Hello,

We make table-top air pump units for stroke rehabilitation and sell the gloves that plug into them. We need a new soft pneumatic rehabilitation glove for the left hand, size L, with a separate air line for each digit. Its users have a limp or mildly stiff hand. We expect to sell 20,000 a year, and factory cost should stay below 35 euro.

The glove should take the fingers from straight through at least 220 degrees of total bend, and the thumb through 200. Each stroke takes about 5 s. Each digit should hold 0.1 kg at its tip as it closes. A carer must be able to fit the glove on a curled hand within two minutes. Keep it below 300 g with hoses, and nowhere more than 30 mm above the skin on the back of the hand. It should last 130,000 cycles, with sweat and regular hand washing. Skin contact falls under ISO 10993-1.

The hand measures 170 mm from wrist to middle fingertip. The index and middle knuckles are 19 mm apart, the closest pair. Fingers are up to 55 mm round, the thumb 60 mm.

The pump unit is fixed. It closes at +100 kPa, opens at -80 kPa, relieves at 150 kPa and delivers 5 L/min. Its socket has five soft silicone ports of 3.8 mm bore in a row at 6.2 mm pitch, which together grip a plug with about 25 N. On the little-finger side, 17.1 mm from the middle port, is a keyway 3 x 4.6 mm and 14 mm deep. A reversed plug must not enter under a 100 N push. We need at least 0.8 m of hose beyond the cuff.

Our plant has sheet metal, machining, electronics, injection moulding and a sewing room. Regular suppliers do castings, extrusion, rubber, thermoforming, textile cutting, printed prototypes and blow moulding, the last in polyolefins only.

Regards,
Product management, therapy equipment

The designer's answer:

## What the hand and the pump settle

The pump gives pressure and suction, so one actuator per digit can both close and open it. The pump, valves and sensors stay in the unit, which keeps weight off the hand.

The payload is worst on a straight long finger. From its first hinge to the end of the strip is 84 mm, so 0.1 kg needs 0.98 N x 84 mm = 0.08 N m. Opening has no stated load, but suction is the weaker direction and must also straighten the actuator itself.

The 19 mm between index and middle knuckles limits the actuator's width.

## Driving a digit both ways

| Option | At the brief's limits | Result |
|---|---|---|
| Fabric bladder on the back | Closes, but collapses under suction and cannot push the finger open | Rejected |
| Small cylinders and links | 12 N at -80 kPa needs a 13.8 mm bore, plus hinges aligned with the wearer's joints | Rejected: bulk and fitting |
| Corrugated bellows over an elastic strip | Pressure lengthens it and curls the digit; suction shortens it and opens the digit | Chosen |

The wearer's own joints are the bearings. The bellows are 17 mm over the crests, which leaves at least 2 mm between index and middle. Their axis lies 12 mm from the back of the strip. With 2 mm of cloth the crests stand 22.5 mm above the finger. The root anchors, on two layers of cloth, stand just under 24 mm above the skin, and the first crests ahead of them at most 24.5 mm.

## Moment at each knuckle

The mean diameter at the middle of the wall is 13.8 mm, so the effective area is 150 mm². The lever is 12 - 0.65 - 0.8 = 10.55 mm.

- Closing at 100 kPa: 15 N x 10.55 mm = 0.16 N m.
- Opening at -80 kPa: 12 N x 10.55 mm = 0.13 N m.

I estimate that the folds resist straightening with 1.4 N mm per degree. The groups lie in series, so their moments do not add; the weakest ratio of moment to distance sets the tip force.

| Digit | Fold groups at rest, deg | Total range, deg | Closing, needed / given, N m | Opening force at straight tip, N |
|---|---|---|---|---|
| Thumb | 15, 38, 38, 38 | 229 | 0.07 / 0.16 | 1.4 |
| Index | 15, 30, 38, 38, 38 | 284 | 0.08 / 0.16 | 1.2 |
| Middle | 15, 15, 38, 38, 38 | 269 | 0.08 / 0.16 | 1.3 |
| Ring | 30, 30, 38, 38, 38 | 299 | 0.08 / 0.16 | 1.0 |
| Little | 38, 38, 38, 38 | 252 | 0.07 / 0.16 | 1.1 |

The bellows rest curled. A 38-degree group is then straightened by 38 degrees and closed by a further 25, instead of taking all 63 degrees in one direction.

## Making bellows that survive the bend

The skin will stretch by an estimated 23 % at full closing. That is past yield for the common polyolefins, which are what our blow moulder runs. Shore 85 A polyether TPU recovers from it, and polyether resists sweat and washing.

Injection moulding needs a core that can be stripped out. A whole long finger would drag 25 core crests through the narrow roots, and the five digits curl in five ways. I mould short groups of five folds instead. Four kinds make all 23 groups, so the cost aim buys four short moulds rather than five long curved ones. The price is 28 solvent-welded laps per glove.

Each root must stretch from 10.6 to 15.8 mm inside, or 49 %, to pass a core crest. The wall is 0.6 mm.

## Holding the bellows to soft cloth

Anchor, mounts and cap stand on hard saddles tacked to the strip.

- **Thrust:** 150 kPa x 150 mm² = 22 N pushes the anchor and cap against solid stops. Their snap teeth take only the suction.
- **Mounts:** pressure lifts them, so their lips hook 0.7 mm under a T-rail, between two stops. LDPE is soft enough for the lips to spread over 30-degree ramps.
- **Suction:** 12 N compresses the row. A 22 x 2 mm foam strip of about 1 MPa would buckle over its 10 mm free span at roughly 6 N, even with both ends held. So each saddle's toe bears in the next one's heel.

The strips are made in sections, with eight butts. Each butt lies under a saddle and is backed with heat-bonded tape and zigzagged.

## Getting a curled hand in

A closed glove means threading five curled digits along their full length. I leave the palm open. The back panel lies on the hand, two flaps close the cuff, and each digit has one loop and a tip pocket, sewn along some 22 mm of its strip. Pockets are about 60 mm round for a finger and 68 mm for the thumb.

The finger pockets are open ahead, and the strips end straight. A closing finger slides forward by 28 - 5 x 2.5 = 15.5 mm, and a closed pocket would leave the middle finger 2 mm at most. The open ends are still 55 mm round. The thumb bends less than a finger, so it slides by 28 - 4 x 2.5 = 18 mm at most. A usual thumb has some 20 mm ahead of it, so its pocket keeps its full crown, with only a slit of about 2 mm over the end of the strip. The crown slopes down to that slit, so a closing thumb may press on it before it has slid the full 18 mm; this is to be tested.

Hook tape holds about 8 N/cm². The flap patch of 9.8 cm² gives 79 N and the strap patch of 4.2 cm² gives 33 N, against some 20 N round the wrist.

## Air lines and a plug meant to fit one way

Five bought 5 x 3 mm polyurethane hoses run from the anchors through a retainer on the cuff to the plug. The retainer's slots are 4.2 mm wide and pinch each hose by 0.8 mm.

The nozzles are plain tapers 6 mm long, 4.2 mm at the root and 4.1 mm at the tip, because the soft ports do the sealing. Pressure pushes the plug out with 5 x 13.9 mm² x 0.15 MPa = 10 N. I take the ports' 25 N for nozzles of 12 mm; half that length leaves some 12 N, which holds without a catch only if that guess is right. The pump's drawings must confirm it; otherwise the plug needs a catch.

The key is 13 mm long against 6 mm for the nozzles, so it meets the socket first when the plug is reversed. Without its slight taper it would buckle at π² x 2,800 x 6.15 / (4 x 14²) = 217 N.

But the key sits at one end, so a reversed plug can tip about it: 100 N x 17.1 mm = 1.7 N m, and even 25 N of grip resists with only some 25 N x 17.1 mm = 0.4 N m. Nozzles of 12 mm on a plain 37 mm plug would then start into the far ports. So the plug body has a wing that reaches 45 mm from its middle on the thumb's side and meets the socket's face first. The key tips on its inner edge, 16.5 mm from the middle, and the far nozzle's outer rim lies at 14.2 mm. It then has 13 x (45 - 14.2) / (45 + 16.5) = 6.5 mm of room, which leaves 0.5 mm for the soft body to give.

## Materials and processes

| Pieces | Material | Process and what it asks |
|---|---|---|
| Panel, wrap, gusset, strips, straps and sleeve, pockets, loops | Fabric: faced neoprene foam, 1 to 2 mm | Steel-rule die; flat outlines |
| Hook patches | Fabric: nylon hook tape | Steel-rule die |
| Fold groups | TPU, 85 A | Injection moulding; short core, roots that stretch |
| Saddles, anchors, caps | TPU, 64 D | Injection moulding; slides for rails and nipples |
| Mounts | LDPE | Injection moulding, parted across the middle |
| Retainer base and cover | ABS | Injection moulding; 1-degree draft |
| Plug body | TPU, 95 A | Injection moulding; its lip springs off the slide |
| Nozzle bar | Acetal | Injection moulding; a slide leaves the nozzles without a parting line |
| Hoses, screws, binding, tape, thread | Bought | Cut to length, but for the screws |

At 20,000 a year I expect the 14 moulds and the dies to pay, but the costing has to show it.

## Assembly and service

1. Sew everything flat, including the retainer base and saddles, before any bellows is near a needle.
2. Weld each actuator in a jig. The mount pressed on each bell but the first, which sits in the anchor, clamps the lap while it sets. Leak-test it.
3. Slide anchor and cap on their saddles, then press the mounts down.
4. Push on the hoses and screw down the retainer cover.
5. Thread the plug body on the hoses, push these on the nozzle bar, and draw the body forward until the bar snaps in.

The bar can be prised out to refit a hose. A 2 mm hole drains the retainer after washing.

## Check against the brief

| Target | Verdict |
|---|---|
| 20,000 a year | Not shown. Moulds and dies suit it, but it means 460,000 fold groups and 560,000 welds a year; cavities, jigs and labour for them have to be worked out |
| Cost below 35 euro | Not costed; this must be done before moulds are ordered. Four shared fold groups, one mount and one tip strip for all digits serve it; 28 welds and eight butts work against it |
| Bend 220 / 200 deg | Least 252 / 229 deg by calculation; to be tested on a hand |
| 5 s stroke | To be tested. About 130 ml of closed bellows and hose x 2 bar absolute = 260 ml of free air, 3.1 s at full flow; the 1.2 mm throats and falling pump flow add to that. The opening stroke is still to be calculated, from the pump's flow under suction |
| 0.1 kg per digit | Met straight, 0.16 against 0.08 N m. Fully closed, the folds take part of it, but the arm to the fingertip, 13.5 mm past its strip, is only some 50 mm, which needs 0.98 N x 50 mm = 0.05 N m; to be tested there |
| Fitting in two minutes | To be tested |
| 300 g | About 244 g estimated, 88 g of it hose; to be weighed |
| 30 mm height | Met, 24.5 mm |
| Hand size | Length met by calculation. The middle strip ends 172 mm from the middle of the strap, 2 mm past the straight fingertip, and a closing finger runs out 15.5 - 2 = 13.5 mm past it through the open pocket. Length, the thumb's room and the hold that the open end may cost are to be tested. Pockets met, 60 and 68 mm round. The thumb's loop is 58 mm round and the little finger's 52 mm, so both must stretch on the largest digits; to be tested, and cut longer if they pinch |
| 130,000 cycles, sweat and washing | To be tested |
| ISO 10993-1 | To be tested; inside the glove only textiles, tape and thread touch the skin, but the hoses may touch the forearm |
| Pump socket | Nozzle pitch and key match; sealing to be tested |
| Reversed plug, 100 N | Not shown yet. The socket's face must be flat and free for 45 mm on both sides of its middle, which the brief does not give. The key stands about 200 N pushed straight, and a plug tipped on its key meets the face with its wing while the far nozzles are still 0.5 mm short of their ports. How far wing and key give under 100 N must be calculated; if that uses up the 0.5 mm, the wing must be longer or stiffer. Half the nozzle leaves some 12 N of grip against 10 N of pressure, so hold, sealing and the room beside the socket are still to be tested, as is the 100 N push on the soft body |
| Hose 0.8 m | Met, over 0.9 m |

Weak spots that stay open:

- About 1 N of opening force will not open a strongly spastic hand, and isn't shown to open a mildly stiff one. That hand's resistance has to be measured; if it is higher, the bellows need a longer lever.
- The 49 % strip-off stretch may leave a set; first mouldings must be measured and cycled, and the folds made shallower if it does.
- The back of a closing finger grows by about 28 mm. The strip gives some 2.5 mm per knuckle and the finger slides the rest, so the closed middle fingertip stands 13.5 mm past its strip. If the pocket then slips off, strip and pocket must be longer.
- The thumb section reaches some 20 mm past a usual thumb, so a short thumb relies on its loop. If that fails to hold it, the thumb needs a shorter tip strip.
- Only 1.3 mm of mould steel stands between the key and the nearest nozzle, and about 0.5 mm at the nozzle's root fillet. The toolmaker must agree to it, or the fillet must shrink.

design.py (build123d, millimetres) builds the pieces and their assembly, and ends with product, the parts list, where each made piece names the folder of its shop programs. Its other words: bodies: what moves as one, the first standing still; joins: how the copies of a body hold; joints: a tree, each at 0 in the pose drawn; order: each copy with the way it comes from, and how far; show: about six seconds of the product at work; along: threaded on before the wire is fixed; slings: cloth or cord fast to two bodies; yearly: how many are made in a year; spec: the ratings, loads, sizes and flows of such a product; drives: what moves each axis; tools: tool points with their payload. Part 1 of 2:

FILE: design.py
"""Soft pneumatic rehabilitation glove, left hand, with five air lines."""

import math
from collections import defaultdict
from itertools import accumulate
from typing import NamedTuple

from build123d import *


# ---------------------------------------------------------------- textiles
CLOTH = 2.0
THIN = 1.5  # the same, for pockets and loops
SLEEVE_T = 1.0
HOOK_T = 1.5  # hook tape, with its pile
K = 0.5  # cloth bends about its middle
BINDING_W, BINDING_T = 7.0, 0.75
THREAD = 0.5  # a stitch, top and bobbin thread together
TAPE_W, TAPE_L, TAPE_T, TAPE_BITE = 18.0, 14.0, 0.4, 4.0  # polyester seam tape, and how far its zigzag reaches from the butt

# ---------------------------------------------------------------- actuators
# A digit's frame lies on the back of its strip: x toward the tip, z toward the palm.
LEVER = 12.0  # from the strip to the axis of the bellows
CREST_D, ROOT_D, BELLOWS_WALL = 17.0, 11.8, 0.6  # the roots stretch by under a half to pass the crests of their core
ROOT_DROP = 1.3  # the roots lie so much nearer the strip: the folds are 3.9 deep on the back, where they travel most
FOLDS = 5
CREST_R, ROOT_R = 0.9, 0.3  # outside radii of the folds
SPAN = 10.0  # free strip between two mounts
MOUNT_L, ARCH_D, FOOT_W = 5.0, 15.5, 13.0
PITCH = SPAN + MOUNT_L
# A fold group begins with a bell and ends in a spigot. Steel forms both of their faces
BELL_D, LAP_GRIP, MOUTH_D = 12.0, 0.3, 9.2  # the bell outside, the interference of every lap, the spigot's bore
BELL_BORE = BELL_D - 2 * BELLOWS_WALL
SPIGOT_D = BELL_BORE + LAP_GRIP
NECK_END = 2.2  # each passes the middle of its mount by so much
FLUTE_D, FLUTE_DEEP, FLUTE_DRAFT, ARCH_FLUTES, SIDE_FLUTES = 1.8, 0.4, 0.6, 11, 4
CAP_L, CAP_WALL = 12.5, 2.2
NOSE_R, NOSE_DROP = 20.0, 6.5  # the nose is a ball whose centre lies this far from the strip
NOSE_SEAM_W, NOSE_SEAM_H = 0.3, 0.1  # the fine ridge over its middle
CAP_FOOT, NOSE_STOP_H = 9.5, 3.7  # the cap's foot ends square against a stop, which fills out the nose
ANCHOR_L = 11.0
NIPPLE_D, BARB_D, NIPPLE_L, BORE_D = 3.5, 3.9, 7.0, 1.6  # for 5 x 3 hose
SADDLE_W, SADDLE_T = 14.0, 1.0  # the sewn plate under each mount, cap and anchor
STEM_W, RAIL_W, RAIL_UNDER, RAIL_TOP, RAIL_PLAY = 4.8, 7.2, 2.3, 3.4, 0.15  # its T-rail, and the play on each face
RAIL_SHORT = 1.5  # the rail ends so far from its teeth
CLIP_HOOK, CLIP_LAND = 0.7, 0.25  # a mount's lips reach so far under its rail, whose edge is so thick
CLIP_RAMP, CLIP_LEAD = 30, 0.4  # the slope on rail and lips that spreads them, and its width on a lip
STOP_L, STOP_H, TOOTH_L, TOOTH_W, TOOTH_H = 1.6, 2.4, 2.0, 3.0, 0.6  # at the two ends of a foot
TOE_R, TOE_H, HEEL_W, HEEL_ROOF, HEEL_OVER = 0.8, 1.5, 6.0, 0.8, 0.5  # toe and heel link the saddles
TACK_D, TACK_Y, TACK_PITCH, TACK_SINK = 1.2, 5.2, 3.0, 0.3  # stitch holes, and the recess for the thread
LEAD_IN, DRAFT = 0.3, 1.0


class Group(NamedTuple):
    """The folds between two mounts, in the curve in which they rest."""
    bend: float
    skew: float = 0


GROUPS = {"15": Group(15), "30": Group(30), "38": Group(38), "skew": Group(38, skew=15)}
LINK_CURL, TIP_CURL = ("38",), ("38", "38")


class Digit(NamedTuple):
    root: tuple  # where it leaves the back of the glove, just behind the hand's knuckle; its anchor stands there
    splay: float  # toward the thumb
    base: tuple  # fold groups on its root strip
    loop: str  # sewn on where the root strip ends
    link: tuple = ()  # the extra fold group of a long finger
    sides: tuple = ((11, 11), (11, 11), (11, 11))  # half widths of the root strip at its tail, root and web, the thumb's side first

    @property
    def curl(self):
        return self.base + self.link + TIP_CURL


# Straight, the middle finger ends 172 from the middle of the wrist strap; the ring finger is 1 shorter, the index 7 and the little finger 32.
# The thumb's anchor stands 55 from the strap, over the thumb's own knuckle.
DIGITS = {
    "thumb": Digit((-23, -58), 13, ("15", "skew"), "Thumb loop"),
    "index": Digit((-46.5, -29.5), 18, ("15", "30"), "Finger loop", LINK_CURL, ((11, 7.2), (11, 9), (11, 12))),
    "middle": Digit((-49, -10.5), 2, ("15", "15"), "Finger loop", LINK_CURL, ((7.2, 8.5), (9.5, 10), (12, 11.5))),
    "ring": Digit((-50, 10.5), -13, ("30", "30"), "Finger loop", LINK_CURL, ((8.5, 9), (10.5, 9.5), (14, 9.5))),
    "little": Digit((-39.5, 35.5), -26, ("38", "skew"), "Little loop", (), ((10, 11), (11, 11), (11, 11))),
}
STRIP_W, TIP_W, TIP_R, TIP_OVER, WEB_AT = 22.0, 25.0, 10.0, 6.5, 17.5
ROOT_LAP = 14.0  # a strip's tail laps the back of the glove and carries its whole saddle, whose tacks pass through both


class Pocket(NamedTuple):
    radius: float
    slope: float
    edge: tuple  # of one side, in the flat, from the mouth to the tip


# A pocket is sewn on from the last mount, 22 along the strip. With the strip it is 60 round a finger and 68 round the thumb.
# A finger's crown is cut back at the tip, where it is still 55 round, so that a closing finger can run out. The thumb has some 20 ahead of it, under a sloping crown.
POCKETS = {"Tip pocket": Pocket(7.0, 28, ((-28, -18.3), (-18.5, -20.6, 10), (-3.5, -12.4, 2), (-14, -5.5, 2))),
           "Thumb pocket": Pocket(8.0, 36, ((-26.5, -22.6), (-17, -23.6, 10), (-3.5, -13.6, 6), (0, -5.5, 1)))}
POCKET_CROWN, POCKET_AT = 5.0, (15, 0, 4.4)
LOOP_R, LOOP_W = 9.0, 11.0
LOOP_H = {"Finger loop": 15.0, "Little loop": 10.0, "Thumb loop": 13.0}

# ---------------------------------------------------------------- hand
# The hand's frame lies on the outside of the back panel. The cuff rests on the hose coil.
HAND = Pos(0, 0, 26.0) * Rot(0, -3.8, 0)
SEAM = ((-15, 40), (-28.5, -47.5))  # between back panel and wrap
THUMB_WEB = ((-50, -44, 3), (-49, -52, 2))  # the panel's corner between index and thumb
STRAP_TAB = ((-57, 22.5, 1), (-57, 31, 2))  # between ring and little finger, for the narrow strap
LITTLE_FLAP_R = 6.0
THUMB_FLAP_R = LITTLE_FLAP_R + (CLOTH + HOOK_T) / 2
LITTLE_FLAP_Z, THUMB_FLAP_Z = (2 * CLOTH + 2 * r for r in (LITTLE_FLAP_R, THUMB_FLAP_R))  # their outer faces
STRAP_W, STRAP_AT, STRAP_TURN = 30.0, (31.5, -25), -5.5
STRAP_Z = THUMB_FLAP_Z + HOOK_T
SLEEVE_L = 51.0
NARROW_W, NARROW_L, NARROW_AT, NARROW_TURN = 15.0, 96.0, (-57, 28.5), -6.3

# ---------------------------------------------------------------- air lines
HOSE_D, HOSE_BORE = 5.0, 3.0
RIBBON_PITCH, PORT_PITCH = 5.2, 6.2
LANES = range(len(DIGITS))
RETAINER_AT = Pos(42, -24, 0) * Rot(0, 0, -5)
RETAINER_L, RETAINER_W, RETAINER_WALL, RETAINER_R = 16.0, 52.0, 2.0, 4.0
BASE_H, COVER_H, HOSE_DROP, SLOT_W = 7.6, 5.0, 5.0, 4.2  # each slot pinches its hose by 0.8
SEW_RIM, FLANGE_T, STITCH_D, STITCHES = 3.5, 1.5, 1.3, 8
SCREW_D, SCREW_L, SCREW_HEAD, SCREW_Y, SCREW_SEAT = 2.2, 8.0, 4.2, 20.0, 1.6
BOSS_D, BOSS_H, WELL_D, DRAIN_D, INSIDE_R = 4.6, 8.6, 5.0, 2.0, 0.6
COIL_AT, COIL_START, COIL_STEP = (104, 48), -45, 45
COIL_RADII = (  # a row for each turn
    50.5, 52.5, 53.5, 49.5, 49.5, 54, 56.5, 52,
    45.2, 46.5, 48, 44, 44, 47, 50, 44,
    39, 41, 42.5, 38.5, 38.5, 38, 41, 38.5,
    33.5, 34.5)
PLUG_L, PLUG_W, PLUG_FRONT, PLUG_REAR = 20.5, 37.0, 10.5, 15.0
WING_REACH, WING_T = 45.0, 8.0  # from the plug's middle to the thumb's side: a reversed plug that tips on its key lands on it
RIBS, RIB_W, RIB_H = 6, 1.8, 1.5
DISH_R, DISH_AT, DISH_DEEP = 24.0, 13.0, 1.3  # a hollow for the finger in each ribbed face
# The nozzles are plain, for the pump unit's soft silicone ports of 3.8, each of which seals on its own. Their grip of some 12 N,
# centred on the plug, holds it against 10 N at the highest pressure and lets it be pulled at once.
NOZZLE_D, NOZZLE_L, NOZZLE_DRAFT, NOZZLE_FILLET = 4.2, 6.0, 0.5, 0.8
THROAT_D = 1.2  # a nozzle's bore at its barb, the narrowest place of an air line
BAR_T, BAR_W, BAR_H = 2.5, 32.0, 7.2  # the bar that carries the nozzles
LIP_T, LIP_OVER = 1.0, 0.4  # the body's lip, behind which the bar snaps
BAR_REAR = LIP_T + BAR_T
COLLAR_L, COLLAR_T = 7.5, 8.0
# Each hose lies in a bore of the body that hems it in over its barb and squeezes it by 0.5 in the collar: some 60 N of grip.
SLEEVE_D, GRIP_D = 5.2, 4.5
KEY_T, KEY_W, KEY_L = 2.6, 4.2, 13.0
PLUG_LEAN = 7
PLUG_AT = Pos(85, 62.5, 21) * Rot(0, 0, 4) * Rot(0, PLUG_LEAN, 0) * Rot(-90, 0, 0)


# ================================================================ cloth, cut flat and folded
class Fold(NamedTuple):
    at: tuple  # a point of the line on which it begins
    way: float  # direction, in the flat, of the cloth beyond that line
    radius: float  # inside
    angle: float  # up, if positive

    @property
    def frame(self):
        return Pos(*self.at) * Rot(0, 0, self.way)

    def allowance(self, t):
        return math.radians(abs(self.angle)) * (self.radius + K * t)

    def local(self, point):
        """A point of the flat: how far beyond the line it lies, and how far along."""
        x, y, a = point[0] - self.at[0], point[1] - self.at[1], math.radians(self.way)
        return x * math.cos(a) + y * math.sin(a), y * math.cos(a) - x * math.sin(a)

    def point(self, beyond, along):
        return xy(self.frame * Pos(beyond, along))

    def flap(self, x, y, corner=0):
        """The corner of the pattern that lies over (x, y) once this half turn is made."""
        beyond, along = self.local((x, y))
        return (*self.point(self.allowance(CLOTH) - beyond, along), corner)

    def bent(self, t, point):
        run = min(max(self.local(point)[0], 0), self.allowance(t))
        if not run:
            return Location()
        axis = t + self.radius if self.angle > 0 else -self.radius
        turn = Rot(0, -self.angle * run / self.allowance(t), 0)
        return self.frame * Pos(0, 0, axis) * turn * Pos(-run, 0, -axis) * self.frame.inverse()


class Pattern(NamedTuple):
    corners: list  # (x, y) or (x, y, radius), counter-clockwise
    t: float
    folds: tuple = ()

    def moved(self, point):
        """What the folds do to the cloth at this point of the flat."""
        return math.prod((fold.bent(self.t, point) for fold in self.folds), start=Location())

    def laid(self, point):
        return self.moved(point) * Pos(point[0], point[1])


def xy(place):
    return place.position.X, place.position.Y


def box_corners(x0, x1, y0, y1, r0=0, r1=0):
    return [(x0, y0, r0), (x1, y0, r1), (x1, y1, r1), (x0, y1, r0)]


def mirrored(half):
    """A whole outline from its corners on the -y side."""
    return [*half, *((x, -y, *r) for x, y, *r in reversed(half))]


def outline(corners):
    with BuildSketch() as flat:
        Polygon(*(c[:2] for c in corners), align=None)
        for x, y, *radius in corners:
            if any(radius):
                fillet(flat.vertices().sort_by_distance((x, y, 0))[0], radius[0])
    return flat.face()


def fold_sections(pattern, fold, patch):
    """Cuts through a patch that lies in a fold, each at its place on the curve."""
    start, end = min(runs := [fold.local(tuple(v))[0] for v in patch.vertices()]), max(runs)
    count = 5 + round(abs(fold.angle) * (end - start) / fold.allowance(pattern.t) / 20)
    move = pattern.moved(fold.point((start + end) / 2, fold.local(tuple(patch.center()))[1]))
    move *= fold.bent(pattern.t, fold.point((start + end) / 2, 0)).inverse()
    sections = []
    for i in range(count):
        run = start + (end - start) * i / (count - 1)
        cut = Edge.make_line(fold.point(run, -500), fold.point(run, 500))
        shapes = patch.intersect(cut) if 0 < i < count - 1 else [patch]
        ends = [y for shape in shapes for x, y in (fold.local(tuple(v)) for v in shape.vertices()) if abs(x - run) < 0.05]
        y0, y1 = min(ends), max(max(ends), min(ends) + 0.02)
        place = move * fold.bent(pattern.t, fold.point(run, 0)) * fold.frame
        sections.append(Face(place * Wire.make_polygon([(run, y0, 0), (run, y1, 0), (run, y1, pattern.t), (run, y0, pattern.t)])))
    return sections


def folded(pattern):
    """The flat is parted at each fold; flat patches are extruded, curved ones lofted."""
    def parted(faces, fold, run):
        plane = Plane(fold.frame * Pos(run, 0) * Rot(0, 90, 0))
        return [part for face in faces for part in face.split(plane, Keep.ALL)]

    patches = [outline(pattern.corners)]
    for fold in pattern.folds:
        patches = parted(parted(patches, fold, 0), fold, fold.allowance(pattern.t))
    with BuildPart() as cloth:
        parts = []
        for patch in patches:
            middle = tuple(patch.center())
            fold = next((f for f in pattern.folds if 0 < f.local(middle)[0] < f.allowance(pattern.t)), None)
            if fold is None:
                parts.append(extrude(pattern.moved(middle) * patch, pattern.t, dir=Plane(pattern.moved(middle)).z_dir, mode=Mode.PRIVATE))
                continue
            slices = [patch]
            runs = sorted(fold.local(tuple(v))[0] for v in patch.vertices())
            for before, run in zip(runs, runs[1:]):
                if before + 0.05 < run < runs[-1] - 0.05:
                    slices = parted(slices, fold, run)
            parts += [loft(fold_sections(pattern, fold, piece), mode=Mode.PRIVATE) for piece in slices]
        add(parts)
    return cloth.part


def course(t, *steps):
    """Folds across a strap that runs along x: (straight before it, radius, angle) for each."""
    folds, x = [], 0
    for straight, radius, angle in steps:
        folds.append(Fold((x + straight, 0), 0, radius, angle))
        x += straight + folds[-1].allowance(t)
    return tuple(folds)


def both_sides(half, radius, angle):
    return Fold((0, half), 90, radius, angle), Fold((0, -half), -90, radius, angle)


# ================================================================ layout of the digits
def knuckle(group, start=0.0):
    """The fold of the strip under a fold group, whose first mount stands at start."""
    angle, skew = GROUPS[group]
    radius = SPAN * math.cos(math.radians(skew)) / math.radians(angle) - K * CLOTH
    return Fold((start + MOUNT_L / 2, 0), skew, radius, angle)


def knuckles(groups):
    return tuple(knuckle(group, k * PITCH) for k, group in enumerate(groups))


def along(group, x):
    """The strip's frame, x from the middle of the mount behind a fold group."""
    return knuckle(group).bent(CLOTH, (x, 0)) * Pos(x, 0)


def stations(digit):
    """The frames of anchor, mounts and cap."""
    frames = [Pos(*digit.root, -CLOTH) * Rot(0, 0, 180 + digit.splay)]
    for group in digit.curl:
        frames.append(frames[-1] * along(group, PITCH))
    return frames


def at_root(name, x, y):
    return xy(stations(DIGITS[name])[0] * Pos(x, y))


def root_corners(name):
    """The corners of a strip's root, the one toward the thumb last."""
    near, far = DIGITS[name].sides[1]
    return [at_root(name, 0, y) for y in (-far, near)]


# ================================================================ patterns
LITTLE_FOLD = Fold((6, 28.5), 73, LITTLE_FLAP_R, 180)
THUMB_FOLD = Fold((-31, -64), -86.5, THUMB_FLAP_R, 180)
GUSSET_SEAM = [THUMB_FOLD.point(7, 0.5), THUMB_FOLD.point(18, 1), THUMB_FOLD.flap(-35, -61)[:2]]
THUMB_NOTCH = [at_root("thumb", MOUNT_L / 2, y) for y in (-STRIP_W / 2 - 0.5, 7)]  # the wrap ends where the thumb's first hinge begins

# The panel lies under the whole tail of each finger's strip.
BACK_PANEL = Pattern([
    SEAM[1], SEAM[0], (*at_root("little", -ROOT_LAP, -STRIP_W / 2), 10), *root_corners("little"), *reversed(STRAP_TAB),
    *root_corners("ring"), *root_corners("middle"), *root_corners("index"), *THUMB_WEB], CLOTH)

THUMB_FLAP = [THUMB_FOLD.flap(*c) for c in ((-19, -49, 30), (-6, -18, 60), (8, -2, 22), (42, -1, 18), (54, -32, 50))]
# The little finger's flap lies under the thumb's
LITTLE_FLAP = [LITTLE_FOLD.flap(*c) for c in ((50, 4, 14), (42, -36, 20), (10, -57, 20), (-29, -54, 11), (-22, -26, 25), (0, 5, 25))]
CUFF = [(*THUMB_FOLD.point(7, 84), 20), (62, -45, 40), (*LITTLE_FOLD.point(7, -66), 12)]
WRAP = Pattern([
    *THUMB_NOTCH, *GUSSET_SEAM, *THUMB_FLAP, *CUFF, *LITTLE_FLAP, (*LITTLE_FOLD.point(3, 2), 2), *SEAM],
    CLOTH, (LITTLE_FOLD, THUMB_FOLD))

# The gusset lines the thumb's opening. It joins the wrap's fold so far round.
GUSSET_RUN = 9.0
GUSSET_FOLD = THUMB_FOLD._replace(at=THUMB_FOLD.point(GUSSET_RUN, 0), angle=180 * (1 - GUSSET_RUN / THUMB_FOLD.allowance(CLOTH)))
GUSSET = Pattern([
    (*THUMB_FOLD.point(10, -8.5), 1), THUMB_FOLD.point(14.5, -5.5), (*THUMB_FOLD.point(25, -6), 3), *reversed(GUSSET_SEAM)], CLOTH, (GUSSET_FOLD,))


def root_strip(name):
    digit, half = DIGITS[name], STRIP_W / 2
    end = len(digit.base) * PITCH
    near, far = ([(-ROOT_LAP, tail, 1.5), (0, root), *[(WEB_AT, web), (WEB_AT + PITCH / 2, half)] * (web != half), (end, half)]
                 for tail, root, web in zip(*digit.sides))
    return Pattern([*((x, -y, *r) for x, y, *r in far), *reversed(near)], CLOTH, knuckles(digit.base))


def seam_tape(behind):
    """It lies on the strip, and follows it into the knuckles on both sides of a butt."""
    folds = [Fold((way * MOUNT_L / 2, 0), fold.way + 90 - 90 * way, fold.radius - TAPE_T, fold.angle)
             for way, fold in ((-1, knuckle(behind)), (1, knuckle(TIP_CURL[0])))]
    return Pattern(box_corners(-TAPE_L / 2, TAPE_L / 2, -TAPE_W / 2, TAPE_W / 2), TAPE_T, tuple(folds))


LINK_STRIP = Pattern(box_corners(0, PITCH, -STRIP_W / 2, STRIP_W / 2), CLOTH, knuckles(LINK_CURL))
NOSE_AT = len(TIP_CURL) * PITCH + CAP_L - MOUNT_L / 2
TIP_STRIP = Pattern(mirrored([(0, -STRIP_W / 2), (PITCH - MOUNT_L / 2, -TIP_W / 2), (NOSE_AT + TIP_OVER, -TIP_W / 2, TIP_R)]),
                    CLOTH, knuckles(TIP_CURL))


def pocket(name):
    return Pattern(mirrored(POCKETS[name].edge), THIN, both_sides(POCKET_CROWN / 2, POCKETS[name].radius, -90))


def loop(name):
    folds = both_sides(STRIP_W / 2 - LOOP_R, LOOP_R, -90)
    half = STRIP_W / 2 - LOOP_R + folds[0].allowance(THIN) + LOOP_H[name] - LOOP_R
    tongue = [(-LOOP_H[name], 0, 20)] * (name != "Thumb loop")
    return Pattern([*tongue, *box_corners(-LOOP_W / 2, LOOP_W / 2, -half, half)], THIN, folds)


# The wrist strap is sewn to the back of the wrap, crosses the palm and hooks on the thumb's side.
STRAP_FRAME = Pos(*STRAP_AT, STRAP_Z) * Rot(0, 0, STRAP_TURN - 90)


def strap_fold(point, way, radius, angle):
    return Fold(xy(STRAP_FRAME.inverse() * Pos(*point)), way + 90 - STRAP_TURN, radius, angle)


STRAP_FOLDS = (strap_fold((36, 19.5), 81, STRAP_Z / 2, -180),
               strap_fold(THUMB_FOLD.at, THUMB_FOLD.way, THUMB_FLAP_R + CLOTH + HOOK_T, -110))
STRAP_START, STRAP_END = -92.0, 60.0
WRIST_STRAP = Pattern(
    [(STRAP_START, -STRAP_W / 2), (STRAP_END, -STRAP_W / 2, 3), (STRAP_END, STRAP_W / 2 - 8, 5),
     (STRAP_END - 20, STRAP_W / 2, 30), (STRAP_START, STRAP_W / 2)],
    CLOTH, STRAP_FOLDS)
# Hook tape holds about 8 N a cm2: 80 N at the flap and 33 N at the strap, against some 20 N round the wrist.
STRAP_HOOK_FLAT = 7.0
STRAP_HOOK = Pattern(box_corners(0, 22, -9.5, 9.5), HOOK_T, course(HOOK_T, (STRAP_HOOK_FLAT, THUMB_FLAP_R + CLOTH, -80)))
STRAP_HOOK_AT = THUMB_FOLD.frame * Pos(-STRAP_HOOK_FLAT, 56, THUMB_FLAP_Z)

SLEEVE_FOLDS = both_sides(STRAP_W / 2, CLOTH / 2, 180)
SLEEVE_HALF = STRAP_W + SLEEVE_FOLDS[0].allowance(SLEEVE_T) - 0.1
SLEEVE = Pattern(box_corners(-SLEEVE_L / 2, SLEEVE_L / 2, -SLEEVE_HALF, SLEEVE_HALF), SLEEVE_T, SLEEVE_FOLDS)

NARROW_STRAP = Pattern(
    [(0, -NARROW_W / 2 + 2), (20, -NARROW_W / 2, 40), (NARROW_L, -NARROW_W / 2, 5),
     (NARROW_L, NARROW_W / 2, 5), (30, NARROW_W / 2, 40), (0, 2)],
    CLOTH, course(CLOTH, (5, 5, 32), (18.8, 40, -38), (12, 20, 6)))
NARROW_HOOK = Pattern(box_corners(NARROW_L - 23, NARROW_L - 3, -5.5, 3, 1, 1), HOOK_T)
FLAP_HOOK = Pattern([(-7, -44, 2), (8, -46.5, 4), (34, -29, 4), (37, -10.5, 3), (12, -10.5, 4), (2, -23, 4)], HOOK_T)


# ================================================================ actuator pieces
def across(x, half):
    """A symmetric section at x, from its corners on the +y side."""
    with BuildSketch(Plane.YZ.offset(x)) as sketch:
        Polygon(*((-y, z) for y, z in half), *reversed(half), align=None)
    return sketch.sketch


def rail_slot(x):
    """The T-slot in a foot, across x."""
    stem, head = STEM_W / 2 + RAIL_PLAY, RAIL_W / 2 + RAIL_PLAY
    lip, top = RAIL_PLAY - RAIL_UNDER, -RAIL_PLAY - RAIL_TOP
    return across(x, [(stem, 0), (stem, lip), (head, lip), (head, top)])


def arch(x, slotted=True):
    """The fluted outline of mounts, caps and anchors, across x."""
    side = Vector(FOOT_W / 2 - ARCH_D / 2, LEVER - SADDLE_T)
    out = FLUTE_D / 2 - FLUTE_DEEP
    with BuildSketch(Plane.YZ.offset(x)) as sketch:
        with Locations((0, -LEVER)):
            Circle(ARCH_D / 2)
        Polygon((-ARCH_D / 2, -LEVER), (ARCH_D / 2, -LEVER), (FOOT_W / 2, -SADDLE_T), (-FOOT_W / 2, -SADDLE_T), align=None)
        with Locations((0, -LEVER)), PolarLocations(ARCH_D / 2 + out, ARCH_FLUTES, 180 + 90 / ARCH_FLUTES, 180):
            Circle(FLUTE_D / 2, mode=Mode.SUBTRACT)
        flutes = [Vector(ARCH_D / 2 + out, -LEVER) + side * ((k + 0.5) / (SIDE_FLUTES + 0.5)) for k in range(SIDE_FLUTES)]
        with Locations(*((hand * p.X, p.Y) for p in flutes for hand in (1, -1))):
            Circle(FLUTE_D / 2, mode=Mode.SUBTRACT)
    return sketch.sketch - rail_slot(x) if slotted else sketch.sketch


def turned(*points):
    """Half a section, as (x, diameter), about the axis of the bellows."""
    with BuildSketch(Plane.XZ) as sketch:
        Polygon((points[0][0], -LEVER), *((x, d / 2 - LEVER) for x, d in points), (points[-1][0], -LEVER), align=None)
    return sketch.sketch


BELLOWS_AXIS = Axis((0, 0, -LEVER), (1, 0, 0))


def socket(way, d):
    """The tapered seat in which an end of the bellows is welded, as (x, diameter) from its mouth to the shoulder."""
    bore = d - LAP_GRIP
    return [(way * x, size) for x, size in (
        (-MOUNT_L / 2, d + LEAD_IN), (LEAD_IN - MOUNT_L / 2, bore + 0.05), (NECK_END, bore - 0.05), (NECK_END, MOUTH_D))]


def slot(x, z, width, height, radius=0):
    with BuildSketch(Plane.YZ.offset(x)) as sketch:
        with Locations((0, z)):
            RectangleRounded(width, height, radius) if radius else Rectangle(width, height)
    return sketch.sketch


def make_mount():
    """It holds no air: it is pressed on a bell, clamps the lap that is welded there, and clips on its saddle."""
    half, bore = MOUNT_L / 2, BELL_D - LAP_GRIP
    lip = STEM_W / 2 + RAIL_PLAY
    lead_in = across(0, [(lip + CLIP_LEAD, -SADDLE_T), (lip, -SADDLE_T - CLIP_LEAD / math.tan(math.radians(CLIP_RAMP)))])
    with BuildPart() as mount:
        extrude(arch(0) - lead_in, half, taper=FLUTE_DRAFT)
        revolve(turned((0, bore), (half - LEAD_IN, bore), (half, bore + 2 * LEAD_IN)), BELLOWS_AXIS, mode=Mode.SUBTRACT)
        mirror(about=Plane.YZ)
    return mount.part


CAP_REAR, ANCHOR_REAR = -MOUNT_L / 2, MOUNT_L / 2 - ANCHOR_L
CAP_FRONT, NOSE_CENTRE = CAP_REAR + CAP_FOOT, CAP_REAR + CAP_L - NOSE_R


def make_tip_cap():
    room, notch = CAP_REAR + CAP_L - CAP_WALL, -NOSE_STOP_H - RAIL_PLAY
    with BuildPart() as cap:
        with BuildSketch(Plane.XZ), Locations((NOSE_CENTRE, -NOSE_DROP)):
            Circle(NOSE_R + NOSE_SEAM_H)
        extrude(amount=NOSE_SEAM_W / 2, both=True)
        with Locations(Pos(NOSE_CENTRE, 0, -NOSE_DROP) * Rot(0, 0, 180)):
            Sphere(NOSE_R)
        extrude(arch(CAP_REAR, slotted=False), CAP_L + 1, taper=FLUTE_DRAFT, mode=Mode.INTERSECT)
        revolve(turned(*socket(1, SPIGOT_D), (room - 3, MOUTH_D - 0.2), (room - 1.4, 6), (room - 0.8, 2)), BELLOWS_AXIS, mode=Mode.SUBTRACT)
        with BuildSketch(Plane.XZ):
            Polygon((CAP_FRONT, 0), (CAP_FRONT, notch), (CAP_FRONT + MOUNT_L, notch - 0.1), (CAP_FRONT + MOUNT_L, 0), align=None)
        extrude(amount=ARCH_D, both=True, mode=Mode.SUBTRACT)
        extrude(rail_slot(CAP_FRONT), CAP_FOOT, dir=(-1, 0, 0), taper=FLUTE_DRAFT, mode=Mode.SUBTRACT)
    return cap.part


def nipple(face, way):
    """A barbed nipple for the hose, as (x, diameter) from its face outward."""
    return [(face + way * x, d) for x, d in ((0, NIPPLE_D), (NIPPLE_L - 2.7, NIPPLE_D), (NIPPLE_L - 2.6, BARB_D), (NIPPLE_L, HOSE_BORE))]


def make_root_anchor():
    floor, tip = ANCHOR_REAR + CAP_WALL, ANCHOR_REAR - NIPPLE_L
    with BuildPart() as anchor:
        extrude(arch(MOUNT_L / 2), -ANCHOR_L, taper=FLUTE_DRAFT)
        revolve(turned(*nipple(ANCHOR_REAR, -1)), BELLOWS_AXIS)
        room = [(floor + 1, MOUTH_D - 0.2), (floor, MOUTH_D - 2.2), (floor, BORE_D + 0.2), (tip, BORE_D)]
        revolve(turned(*socket(-1, BELL_D), *room), BELLOWS_AXIS, mode=Mode.SUBTRACT)
    return anchor.part


class Saddle(NamedTuple):
    rear: float  # the ends of the foot that stands on it
    front: float
    tacks: int  # stitch holes on each side
    toe: bool = True
    heel: bool = True
    clip: bool = False  # it has a second stop in place of teeth, and the foot is pressed down between the two

    @property
    def ends(self):
        """Where its stop and its teeth stand, and the way from the one to the other. The stop takes the thrust of the pressure."""
        rear, front = self.rear - RAIL_PLAY, self.front + RAIL_PLAY
        return (rear, front, 1) if self.toe else (front, rear, -1)

    @property
    def rail(self):
        return self.front - self.rear + (2 * RAIL_PLAY if self.clip else -RAIL_SHORT)


SADDLES = {"Saddle": Saddle(-MOUNT_L / 2, MOUNT_L / 2, 2, clip=True),
           "Root saddle": Saddle(ANCHOR_REAR, MOUNT_L / 2, 4, heel=False),
           "Tip saddle": Saddle(CAP_REAR, CAP_FRONT, 3, toe=False)}


def saddle(name):
    """It is tacked on the flat strip like a button. An anchor slides backward along its rail to the stop and a cap forward,
    and the teeth spring up behind it, square to its end face. The cap's 22 N at 150 kPa bear on 17 mm2 of its stop.
    A mount is pushed either way while the pressure lifts it, so it clips over its rail between two stops.
    Under suction each toe bears in the next heel, so the row carries the thrust; under pressure they part."""
    size = SADDLES[name]
    (stop, teeth, way), pivot = size.ends, PITCH / 2
    rail_end, tongue = stop + way * size.rail, teeth + way * (STOP_L if size.clip else TOOTH_L)
    stop_l, stop_h = (STOP_L, STOP_H) if size.toe else (CAP_L - CAP_FOOT, NOSE_STOP_H)
    holes = [size.rear + 1 + k * TACK_PITCH for k in range(size.tacks)]
    with BuildPart() as part:
        extrude(slot(stop, -SADDLE_T / 2, SADDLE_W, SADDLE_T), tongue - stop)
        extrude(slot(stop, -stop_h / 2, SADDLE_W, stop_h), -way * stop_l)
        if not size.toe:
            with Locations((NOSE_CENTRE, 0)):
                Cylinder(math.sqrt(NOSE_R ** 2 - (NOSE_DROP - stop_h) ** 2), ARCH_D, rotation=(0, 0, 180), mode=Mode.INTERSECT)
        extrude(slot(stop, -RAIL_UNDER / 2, STEM_W, RAIL_UNDER), way * size.rail)
        if size.clip:
            head = STEM_W / 2 + RAIL_PLAY + CLIP_HOOK
            crown = head - (RAIL_TOP - RAIL_UNDER - CLIP_LAND) * math.tan(math.radians(CLIP_RAMP))
            extrude(across(stop, [(head, -RAIL_UNDER), (head, -RAIL_UNDER - CLIP_LAND), (crown, -RAIL_TOP)]), size.rail)
            extrude(slot(teeth, -STOP_H / 2, SADDLE_W, STOP_H), STOP_L)
        else:
            with BuildSketch(Plane.XY.offset(-RAIL_UNDER)):
                half = [(stop, -RAIL_W / 2), (rail_end - way * 2 * LEAD_IN, -RAIL_W / 2), (rail_end, 2 * LEAD_IN - RAIL_W / 2)]
                Polygon(*mirrored(half)[::way], align=None)
            extrude(amount=RAIL_UNDER - RAIL_TOP)
            for y in (-1, 1):
                with BuildSketch(Plane.XZ.offset(y * (FOOT_W - TOOTH_W) / 2)):
                    top = -SADDLE_T - TOOTH_H
                    Polygon((teeth, -SADDLE_T), (teeth, top), (teeth + way * 0.4, top), (tongue, -SADDLE_T), align=None)
                extrude(amount=TOOTH_W / 2, both=True)
        if size.toe:
            with BuildSketch():
                Polygon(*mirrored([(size.rear, -STEM_W / 2), (tongue, -STEM_W / 2), (pivot, -TOE_R)]), align=None)
                with Locations((pivot, 0)):
                    Circle(TOE_R)
            extrude(amount=-TOE_H)
        if size.heel:  # it runs into the stop or, narrow enough for the cap to pass, into the rail
            end, apex = -pivot - HEEL_OVER, TOE_R * math.sqrt(2) - pivot
            width, reach = (HEEL_W, stop) if size.toe else (STEM_W, rail_end)
            extrude(slot(end, -STOP_H / 2, width, STOP_H), reach - end)
            with BuildSketch():
                Polygon((end, end - apex), (apex, 0), (end, apex - end), align=None)
            extrude(amount=HEEL_ROOF - STOP_H, mode=Mode.SUBTRACT)
        with Locations(*((x, y) for x in holes for y in (-TACK_Y, TACK_Y))):
            Cylinder(TACK_D / 2, 2 * SADDLE_T, mode=Mode.SUBTRACT)
        with Locations(*(((holes[0] + holes[-1]) / 2, y * SADDLE_W / 2, -SADDLE_T) for y in (-1, 1))):
            Box(holes[-1] - holes[0] + TACK_D + 0.4, SADDLE_W - 2 * TACK_Y + TACK_D + 0.4, 2 * TACK_SINK, mode=Mode.SUBTRACT)
    return part.part


def make_saddle():
    return saddle("Saddle")


def make_root_saddle():
    return saddle("Root saddle")


def make_tip_saddle():
    return saddle("Tip saddle")


def ring(group, folds, d, shift=0.0, drop=0.0):
    """A disc on the axis of a fold group, so many folds from its bell and a shift further, or a drop nearer the strip."""
    x = MOUNT_L / 2 + SPAN * folds / FOLDS
    return Face(Wire.make_circle(d / 2, Plane(along(group, x) * Pos(shift, 0, drop - LEVER) * Rot(0, 90, 0))))


def turn(group, folds, d, radius, inset, drop=0.0):
    """Discs across a crest (radius > 0) or a root (radius < 0) of diameter d, on a face that lies inset below the outside."""
    r, angles = radius - inset, [math.radians(a) for a in (-65, -32, 0, 32, 65)]
    return [ring(group, folds, d - 2 * radius + 2 * r * math.cos(a), abs(r) * math.sin(a), drop) for a in angles]


def bellows_body(group, inset=0.0, behind=0.0, ahead=0.0):
    """The outside of a fold group, or its room, which runs on behind the bell and ahead of the spigot."""
    roots = [turn(group, 0, BELL_D, -ROOT_R, inset)[2:], *(turn(group, k, ROOT_D, -ROOT_R, inset, ROOT_DROP) for k in range(1, FOLDS)),
             turn(group, FOLDS, SPIGOT_D, -ROOT_R, inset)[:3]]
    end = MOUNT_L / 2 + NECK_END
    spigot = ((MOUTH_D, 1), (MOUTH_D, end + ahead)) if inset else ((SPIGOT_D, end - 2 * LEAD_IN), (SPIGOT_D - 2 * LEAD_IN, end))
    with BuildPart() as body:
        loft([ring(group, 0, BELL_D - 2 * inset, -end - behind), roots[0][0]])
        loft(roots[0])
        for k in range(FOLDS):
            crest = turn(group, k + 0.5, CREST_D, CREST_R, inset)
            for part in ((roots[k][-1], crest[0]), crest, (crest[-1], roots[k + 1][0]), roots[k + 1]):
                loft(part)
        loft([roots[-1][-1], *(ring(group, FOLDS, d, x) for d, x in spigot)], ruled=True)
    return body.part


def make_bellows(group):
    outside, room = bellows_body(group), bellows_body(group, BELLOWS_WALL, 1, 1)
    with BuildPart() as bellows:
        add(outside)
        add(room, mode=Mode.SUBTRACT)
    return bellows.part


def make_bellows_15():
    return make_bellows("15")


def make_bellows_30():
    return make_bellows("30")


def make_bellows_38():
    return make_bellows("38")


def make_bellows_skew():
    return make_bellows("skew")


# ================================================================ textile pieces
def make_back_panel():
    return folded(BACK_PANEL)


def make_wrist_wrap():
    return folded(WRAP)


def make_thumb_gusset():
    return folded(GUSSET)


def make_thumb_strip():
    return folded(root_strip("thumb"))


def make_index_strip():
    return folded(root_strip("index"))


def make_middle_strip():
    return folded(root_strip("middle"))


def make_ring_strip():
    return folded(root_strip("ring"))


def make_little_strip():
    return folded(root_strip("little"))


def make_link_strip():
    return folded(LINK_STRIP)


def make_tip_strip():
    return folded(TIP_STRIP)


def make_tip_pocket():
    return folded(pocket("Tip pocket"))


def make_thumb_pocket():
    return folded(pocket("Thumb pocket"))


def make_finger_loop():
    return folded(loop("Finger loop"))


def make_little_loop():
    return folded(loop("Little loop"))


def make_thumb_loop():
    return folded(loop("Thumb loop"))


def make_wrist_strap():
    return folded(WRIST_STRAP)


def make_strap_sleeve():
    return folded(SLEEVE)


def make_narrow_strap():
    return folded(NARROW_STRAP)


def make_strap_hook():
    return folded(STRAP_HOOK)


def make_narrow_hook():
    return folded(NARROW_HOOK)


def make_flap_hook():
    return folded(FLAP_HOOK)


# ================================================================ binding and stitches, bought by the metre
FINE = 1500


def edge_walk(pattern, start, end, step):
    """Even steps along a pattern's outline, counter-clockwise: each a point and the direction into the cloth."""
    rim = outline(pattern.corners).outer_wire()
    fine = [rim.position_at(k / FINE) for k in range(FINE)]
    if sum(a.cross(b).Z for a, b in zip(fine, fine[1:])) < 0:
        fine.reverse()
    first, last = (min(range(len(fine)), key=lambda k: (fine[k] - Vector(*p[:2])).length) for p in (start, end))
    fine = (fine * 2)[first:last + 1 + len(fine) * (last < first)]
    count = round(len(fine) * rim.length / FINE / step)
    spots = [round(k * (len(fine) - 1) / count) for k in range(count + 1)]
    ways = [(fine[min(k + 2, len(fine) - 1)] - fine[max(k - 2, 0)]).normalized() for k in spots]
    return [(fine[k], Vector(-way.Y, way.X)) for k, way in zip(spots, ways)]


def hem(pattern, point, inward, under, over):
    """A U round the edge of the cloth. Each leg is a row of (distance from the edge, thickness), from its end outward."""
    t, edge = pattern.t, under[-1][1]
    corners = [*((x, -h) for x, h in under), (-edge, 0.1), (-edge, t - 0.1), *((x, t + h) for x, h in reversed(over)), (0, t), (0, 0)]
    frames = {x: Plane(pattern.laid(tuple(point + inward * x))) for x in {x for x, _ in corners}}
    return [frames[x].origin + frames[x].z_dir * z for x, z in corners]


def strand(sections, smooth):
    """A solid through rings of points, with flat ends."""
    def flattened(ring):
        normal = sum((a.cross(b) for a, b in zip(ring, ring[1:] + ring[:1])), Vector()).normalized()
        return [p - normal * (p - ring[0]).dot(normal) for p in ring]

    sections = [flattened(sections[0]), *sections[1:-1], flattened(sections[-1])]
    if smooth:
        rails = [Edge.make_spline(list(rail), parameters=list(range(len(rail)))) for rail in zip(*sections)]
        sides = [Face.make_surface_from_curves(a, b) for a, b in zip(rails, rails[1:] + rails[:1])]
    else:
        sides = Shell.make_loft([Wire.make_polygon(ring) for ring in sections], ruled=True).faces()
    ends = [Face(Wire.make_polygon(ring)) for ring in (sections[0], sections[-1])]
    with BuildPart() as part:
        add(Solid(Shell([*sides, *ends])).fix())
    return part.part


def binding(start, end):
    """Elastic tape folded round the edge. Its zigzag stitch is a ridge on both faces"""
    def leg(k):
        stitch, tape = BINDING_W - 2.4 + 0.9 * (-1) ** k, BINDING_T - THREAD / 2
        return [(BINDING_W, 0), (BINDING_W - 0.3, tape), (stitch + 0.5, tape), (stitch, BINDING_T), (stitch - 0.5, tape), (0, tape)]

    return strand([hem(WRAP, *spot, leg(k), leg(k)) for k, spot in enumerate(edge_walk(WRAP, start, end, 1.6))], True)


def zigzag(pattern, spots, width, z):
    """Stitches to and fro about a row of (point, direction across), on the level z of the cloth: only the top thread"""
    up = THREAD * (1 if z > 0 else -1)
    rings = []
    for k, (point, over) in enumerate(spots):
        side = (-1) ** k * width / 2
        corners = [(point + over * (side + x), z + h) for x, h in ((-THREAD, 0), (THREAD, 0), (0, up))]
        rings.append([(pattern.laid(tuple(p)) * Pos(0, 0, h)).position for p, h in corners])
    return strand(rings, False)


def line_walk(start, end, step):
    a, b = Vector(*start), Vector(*end)
    count, way = round((b - a).length / step), (b - a).normalized()
    return [(a + (b - a) * (k / count), Vector(-way.Y, way.X)) for k in range(count + 1)]


BINDING_ENDS = [THUMB_FOLD.flap(-34.5, -60.7), THUMB_FOLD.point(-1, 89), LITTLE_FOLD.point(-6, -64), LITTLE_FOLD.point(8, 2)]


def make_thumb_binding():
    return binding(*BINDING_ENDS[0:2])


def make_cuff_binding():
    return binding(*BINDING_ENDS[1:3])


def make_little_binding():
    return binding(*BINDING_ENDS[2:4])


def make_overlock():
    start, end = (2, -STRIP_W / 2), (2, STRIP_W / 2)
    legs = [([(reach, 0), (reach - 0.4, h), (0, h)], [(1.6, 0), (1.4, h), (0, h)]) for reach, h in ((1.9, 0.3), (3.1, 0.55))]
    return strand([hem(TIP_STRIP, *spot, *legs[k % 2]) for k, spot in enumerate(edge_walk(TIP_STRIP, start, end, 0.9))], True)


def make_back_seam():
    return zigzag(BACK_PANEL, line_walk(*SEAM, 1.4)[12:-6], 2.6, CLOTH)


def make_gusset_seam():
    return zigzag(WRAP, line_walk(*GUSSET_SEAM[:2], 1.2) + line_walk(*GUSSET_SEAM[1:], 1.2)[2:-1], 2, 0)


def make_thumb_seam():
    return zigzag(loop("Thumb loop"), line_walk((4, 10), (-4, 16), 0.8), 2, THIN)


def make_web_seam():
    return zigzag(BACK_PANEL, line_walk((-48, -48), (-42, -46), 0.7), 1.6, CLOTH)


def make_web_tack():
    return zigzag(root_strip("ring"), line_walk((WEB_AT - 3, 12.2), (WEB_AT + 1.5, 12.2), 0.5), 1.2, CLOTH)


def tacked(*parts, t):
    """A seam, and the two tacks that pass through a saddle and so much cloth."""
    high = t + SADDLE_T - TACK_SINK
    with BuildPart() as seam:
        with BuildSketch(*(Plane.XZ.offset(y) for y in (-TACK_Y, TACK_Y))), Locations((0, t - high / 2)):
            Rectangle(TACK_PITCH + THREAD, high + 2 * TACK_SINK)
            Rectangle(TACK_PITCH - THREAD, high, mode=Mode.SUBTRACT)
        extrude(amount=THREAD / 2, both=True)
        add(list(parts))
    return seam.part


def make_strip_seam():
    """A zigzag across the flat strip leads the tip saddle's pull out to the edges, where it is caught in the pocket's seam."""
    return tacked(zigzag(Pattern([], CLOTH), line_walk((0, -STRIP_W / 2), (0, STRIP_W / 2), 1.3), TACK_PITCH, CLOTH), t=CLOTH)


def taped_seam(behind):
    """The tape is heat-bonded on 126 mm2 at each side of the butt, so 22 N shear it by 0.17 MPa. It backs the saddle's tacks too.
    A narrow zigzag runs on from it to each edge, and catches the loop."""
    tape, edge = seam_tape(behind), TAPE_W / 2 - 1
    stitches = zigzag(tape, line_walk((0, -edge), (0, edge), 2), 2 * TAPE_BITE, TAPE_T / 2)
    ends = [zigzag(Pattern([], CLOTH), line_walk((0, side * (edge + 0.5)), (0, side * STRIP_W / 2), 0.8), TACK_PITCH, CLOTH) for side in (1, -1)]
    return tacked(Pos(0, 0, CLOTH) * folded(tape), Pos(0, 0, CLOTH) * stitches, *ends, t=CLOTH + TAPE_T)


def make_taped_seam():
    return taped_seam(LINK_CURL[0])


def make_skew_seam():
    return taped_seam("skew")


def make_narrow_stitch():
    return zigzag(NARROW_STRAP, line_walk((62.5, 1 - NARROW_W / 2), (66, NARROW_W / 2 - 1), 1), 0, CLOTH)


def make_sleeve_seam():
    end, tack = SLEEVE_L / 2 - 3.5, 2.0
    spots = line_walk((-end, 0), (tack - end, 0), 0.33)[:-1] + line_walk((tack - end, 0), (end - tack, 0), 1.25)
    spots += line_walk((end - tack, 0), (end, 0), 0.33)[1:]
    return zigzag(Pattern([], SLEEVE_T), spots, 4, CLOTH + 2 * SLEEVE_T)


def make_hook_stitch():
    box = Pattern(box_corners(STRAP_END - 15, STRAP_END - 7, -10, 5, 1.5, 1.5), CLOTH, STRAP_FOLDS)
    return zigzag(box, edge_walk(box, (STRAP_END - 7, 0.4), (STRAP_END - 7, 0), 1), 0, CLOTH)


# ================================================================ retainer, plug and hoses
def lane_y(lane):
    """Lane 0 is the thumb's."""
    return (lane - (len(LANES) - 1) / 2) * PORT_PITCH


def hose_slots():
    with BuildSketch(Plane.YZ) as sketch, Locations(*((lane_y(lane), 0) for lane in LANES)):
        bottom, half = (HOSE_D - SLOT_W) / 2 - HOSE_DROP, SLOT_W / 2
        with Locations((0, bottom)):
            Circle(half)
        Polygon((-half, bottom), (-half, 0.5 - BASE_H), (-half - LEAD_IN, -BASE_H),
                (half + LEAD_IN, -BASE_H), (half, 0.5 - BASE_H), (half, bottom), align=None)
    return sketch.sketch


def retainer_plan(z, grow=0.0):
    with BuildSketch(Plane.XY.offset(z)) as sketch:
        RectangleRounded(RETAINER_L + 2 * grow, RETAINER_W + 2 * grow, RETAINER_R + grow)
    return sketch.sketch


def screw_circles(z, d):
    with BuildSketch(Plane.XY.offset(z)) as sketch, Locations((0, SCREW_Y), (0, -SCREW_Y)):
        Circle(d / 2)
    return sketch.sketch


def make_retainer_base():
    with BuildPart() as base:
        extrude(retainer_plan(0, SEW_RIM), -FLANGE_T)
        extrude(retainer_plan(-BASE_H), BASE_H, taper=-DRAFT)
        extrude(retainer_plan(-BASE_H, -RETAINER_WALL), BASE_H - FLANGE_T, taper=DRAFT, mode=Mode.SUBTRACT)
        floors = base.faces().filter_by(Plane.XY).group_by(Axis.Z)[1].sort_by(lambda f: len(f.inner_wires()))
        fillet([*floors[0].edges(), *floors[1].inner_wires()[0].edges()], INSIDE_R)
        extrude(screw_circles(-BOSS_H, BOSS_D), BOSS_H - FLANGE_T, taper=-DRAFT)
        extrude(screw_circles(-BOSS_H, 0.8 * SCREW_D), BOSS_H - FLANGE_T, mode=Mode.SUBTRACT)
        extrude(screw_circles(-BOSS_H, SCREW_D + 0.1), 0.25, taper=45, mode=Mode.SUBTRACT)
        extrude(hose_slots(), RETAINER_L, both=True, mode=Mode.SUBTRACT)
        with GridLocations(RETAINER_L + SEW_RIM, PORT_PITCH, 2, STITCHES):
            Cylinder(STITCH_D / 2, 2 * FLANGE_T, mode=Mode.SUBTRACT)
    return base.part

def make_retainer_cover():
    top = -BASE_H - COVER_H
    with BuildPart() as cover:
        extrude(retainer_plan(-BASE_H), -COVER_H, taper=DRAFT)
        fillet(cover.faces().sort_by(Axis.Z)[0].edges(), 1.5)
        extrude(retainer_plan(-BASE_H, -RETAINER_WALL), RETAINER_WALL - COVER_H, taper=DRAFT, mode=Mode.SUBTRACT)
        fillet(cover.faces().filter_by(Plane.XY).sort_by(Axis.Z)[1].edges(), INSIDE_R)
        extrude(screw_circles(-BASE_H, WELL_D + 2 * RETAINER_WALL), RETAINER_WALL - COVER_H, taper=-DRAFT)
        extrude(screw_circles(-BOSS_H, BOSS_D + 0.4), BOSS_H - BASE_H, taper=-10, mode=Mode.SUBTRACT)
        extrude(screw_circles(-BOSS_H - SCREW_SEAT, WELL_D), -COVER_H, taper=-DRAFT, mode=Mode.SUBTRACT)
        extrude(screw_circles(0, SCREW_D + 0.4), top, mode=Mode.SUBTRACT)
        with Locations((0, 0, top)):  # drains it after washing
            Cylinder(DRAIN_D / 2, 3 * RETAINER_WALL, mode=Mode.SUBTRACT)
    return cover.part


def make_screw():
    with BuildPart() as screw:
        with BuildSketch(Plane.XZ):
            Polygon((0, -SCREW_L), (0.2, -SCREW_L), (SCREW_D / 2, 1.8 - SCREW_L), (SCREW_D / 2, 0),
                    (SCREW_HEAD / 2, 0), (SCREW_HEAD / 2, 1.1), (1.4, 1.8), (0, 1.8), align=None)
        revolve(axis=Axis.Z)
    return screw.part


def plug_thickness(x):
    return PLUG_FRONT + (PLUG_REAR - PLUG_FRONT) * x / PLUG_L


def plug_section(x):
    """Across the plug, x behind its front face. Its narrow sides lean in from the parting."""
    y, z = PLUG_W / 2, plug_thickness(x) / 2
    lean = z * math.tan(math.radians(2 * DRAFT))
    with BuildSketch(Plane.YZ.offset(x)) as sketch:
        Polygon((y, 0), (y - lean, z), (lean - y, z), (-y, 0), (lean - y, -z), (y - lean, -z), align=None)
        fillet([v for v in sketch.vertices() if abs(v.Y) > 1], 0.8)
    return sketch.sketch


def port(*points):
    with BuildSketch() as sketch:
        Polygon((points[0][0], 0), *((x, d / 2) for x, d in points), (points[-1][0], 0), align=None)
    return revolve(sketch.sketch, Axis.X, mode=Mode.PRIVATE)


def key_section(x):
    """Across the key, at the little finger's end of the plug."""
    return Pos(0, (PLUG_W - KEY_T) / 2 - 0.1) * slot(x, 0, KEY_T, KEY_W)


def bar_ear(front, side):
    """The bar reaches out to its key through a notch in the body, and so fits only one way round."""
    inner = BAR_W / 2 - 1
    return extrude(Pos(0, (inner + side) / 2) * slot(front, 0, side - inner, KEY_W), BAR_REAR - front, mode=Mode.PRIVATE)


def make_nozzle_bar():
    tip = NOZZLE_D - 2 * NOZZLE_L * math.tan(math.radians(NOZZLE_DRAFT))
    nozzle = port((-NOZZLE_L, tip - 2 * LEAD_IN), (LEAD_IN - NOZZLE_L, tip), (0, NOZZLE_D), (LIP_T, NOZZLE_D))
    barb = port(*nipple(BAR_REAR, 1))
    airway = port((-NOZZLE_L, BORE_D + 0.05), (BAR_REAR + NIPPLE_L, THROAT_D))
    ear = bar_ear(LIP_T, PLUG_W / 2 - 0.1)
    with BuildPart() as bar:
        extrude(slot(LIP_T, 0, BAR_W, BAR_H), BAR_T)
        chamfer(bar.faces().sort_by(Axis.X)[-1].edges(), LIP_OVER + LEAD_IN)
        with Locations(*((0, lane_y(lane)) for lane in LANES)):
            add([nozzle, barb])
        fillet([e for e in bar.edges().filter_by(GeomType.CIRCLE) if abs(e.center().X - LIP_T) < 0.01], NOZZLE_FILLET)
        with Locations(*((0, lane_y(lane)) for lane in LANES)):
            add(airway, mode=Mode.SUBTRACT)
        add(ear)
        extrude(key_section(LIP_T), -LIP_T - KEY_L, taper=NOZZLE_DRAFT)
        chamfer(bar.faces().sort_by(Axis.X)[0].edges(), 2 * LEAD_IN)
    return bar.part


def plug_room():
    """The bar's seat behind the lip, the notch for its ear, and a bore for each hose."""
    bore = port((BAR_REAR, SLEEVE_D), (PLUG_L, GRIP_D + 0.15), (PLUG_L + COLLAR_L, GRIP_D))
    notch = bar_ear(0, PLUG_W / 2)
    with BuildPart() as room:
        add(notch)
        extrude(slot(0, 0, BAR_W - 2 * LIP_OVER, BAR_H - 2 * LIP_OVER), LIP_T)
        extrude(slot(LIP_T, 0, BAR_W, BAR_H), BAR_T)
        with Locations(*((0, lane_y(lane)) for lane in LANES)):
            add(bore)
    return room.part


def make_plug_body():
    """Body, wing and collar in one, of rubbery plastic. The bar can be prised out of it, to refit a hose."""
    lean, room = PLUG_REAR * math.tan(math.radians(DRAFT)), plug_room()
    inner = PLUG_W / 2 - 4  # the wing begins inside the body
    with BuildPart() as plug:
        loft([plug_section(0), plug_section(PLUG_L)])
        extrude(Pos(0, -(inner + WING_REACH) / 2) * slot(0, 0, WING_REACH - inner, WING_T, 2), PLUG_L)
        with BuildSketch(Plane.XZ):
            for k in range(RIBS):
                x = 0.5 + k * (PLUG_L - 1 - RIB_W) / (RIBS - 1)
                z = plug_thickness(x) / 2 - 0.2
                Polygon((x, z), (x + RIB_W, z), (x + RIB_W - 0.4, z + RIB_H + 0.4), (x + 0.4, z + RIB_H + 0.4), align=None)
            mirror(about=Plane.XZ)
        extrude(amount=PLUG_W / 2 - 1.2, both=True)
        with Locations(*((DISH_AT, 0, side * (plug_thickness(DISH_AT) / 2 + RIB_H - DISH_DEEP + DISH_R)) for side in (1, -1))):
            Sphere(DISH_R, rotation=(90, 0, 0), mode=Mode.SUBTRACT)
        with BuildSketch(Plane.XZ):  # draft of the front and rear faces
            for x, way in ((0, 1), (PLUG_L, -1)):
                Polygon(*[(x, 0), (x + way * lean, PLUG_REAR), (x - way, PLUG_REAR), (x - way, -PLUG_REAR), (x + way * lean, -PLUG_REAR)][::way], align=None)
        extrude(amount=2 * PLUG_W, both=True, mode=Mode.SUBTRACT)
        with BuildSketch(Plane.YZ.offset(PLUG_L - 1)):
            SlotCenterToCenter(lane_y(LANES[-1]) - lane_y(0), COLLAR_T)
        extrude(amount=COLLAR_L + 1, taper=DRAFT)
        add(room, mode=Mode.SUBTRACT)
    return plug.part


# Each hose turns so far behind its nipple, and so far ahead of the retainer, thumb first
RUN_OUT, RUN_IN = (10, 8, 12, 12, 12), (10, 10, 14, 10, 8)
# Between cuff and coil the five hoses turn on edge: a corner of each, thumb first, at two places.
FAN = (((82, -30.5, 24.5), (82, -25.8, 20.5), (82, -21.2, 16.2), (82, -16.8, 11.7), (82, -12.5, 7)),
       ((111, -15.5, 23.3), (111, -15.5, 18.1), (111, -15.5, 12.9), (111, -15.5, 7.7), (111, -15.5, 2.5)))


def hose_corners(name):
    """The hose's way as corners, each with how far its bend may reach along the legs."""
    lane = list(DIGITS).index(name)
    inlet = HAND * stations(DIGITS[name])[0] * Pos(ANCHOR_REAR, 0, -LEVER)
    clamp = HAND * RETAINER_AT * Pos(0, lane_y(lane), -HOSE_DROP)
    outlet = PLUG_AT * Pos(0, lane_y(lane), 0)
    coil = Pos(*COIL_AT, HOSE_D / 2 + (LANES[-1] - lane) * RIBBON_PITCH)
    spread = 1 / math.cos(math.radians(COIL_STEP / 2))
    corners = [(inlet, 0), (inlet * Pos(-NIPPLE_L - RUN_OUT[lane], 0), RUN_OUT[lane])]
    corners += [(clamp * Pos(-RETAINER_L / 2 - RUN_IN[lane], 0), 10), (clamp * Pos(RETAINER_L / 2 + 7, 0), 7)]
    corners += [(Pos(*fan[lane]), 30) for fan in FAN]
    corners += [(coil * Rot(0, 0, COIL_START + k * COIL_STEP) * Pos(r * spread, 0), 30) for k, r in enumerate(COIL_RADII)]
    corners += [(outlet * Pos(PLUG_L + COLLAR_L + 14.5, 0), 14), (outlet * Pos(BAR_REAR, 0), 0)]
    return [(place.position, reach) for place, reach in corners]


def hose_path(name):
    corners = hose_corners(name)
    here = corners[0][0]
    with BuildLine() as path:
        for (a, _), (b, reach), (c, _) in zip(corners, corners[1:], corners[2:]):
            reach = min(reach, (b - a).length / 2 - 0.2, (c - b).length / 2 - 0.2)
            straight = Line(here, b + (a - b).normalized() * reach)
            here = TangentArc(straight @ 1, b + (c - b).normalized() * reach, tangent=straight % 1) @ 1
        Line(here, corners[-1][0])
    return path.wire(), [Plane(a[0], z_dir=b[0] - a[0]) for a, b in (corners[:2], corners[:-3:-1])]


def make_hose(name):
    path, ends = hose_path(name)
    walls = [Shell.sweep(Wire.make_circle(d / 2, ends[0]), path) for d in (HOSE_D, HOSE_BORE)]
    rims = [[wall.edges().filter_by(lambda e: e.is_closed).sort_by_distance(end.origin)[0] for wall in walls] for end in ends]
    cut_ends = [Face(Wire(outer), [Wire(inner)]) for outer, inner in rims]
    with BuildPart() as hose:
        add(Solid(Shell([*walls[0].faces(), *walls[1].faces(), *cut_ends])).fix(), clean=False)
    return hose.part


def make_thumb_hose():
    return make_hose("thumb")


def make_index_hose():
    return make_hose("index")


def make_middle_hose():
    return make_hose("middle")


def make_ring_hose():
    return make_hose("ring")


def make_little_hose():
    return make_hose("little")
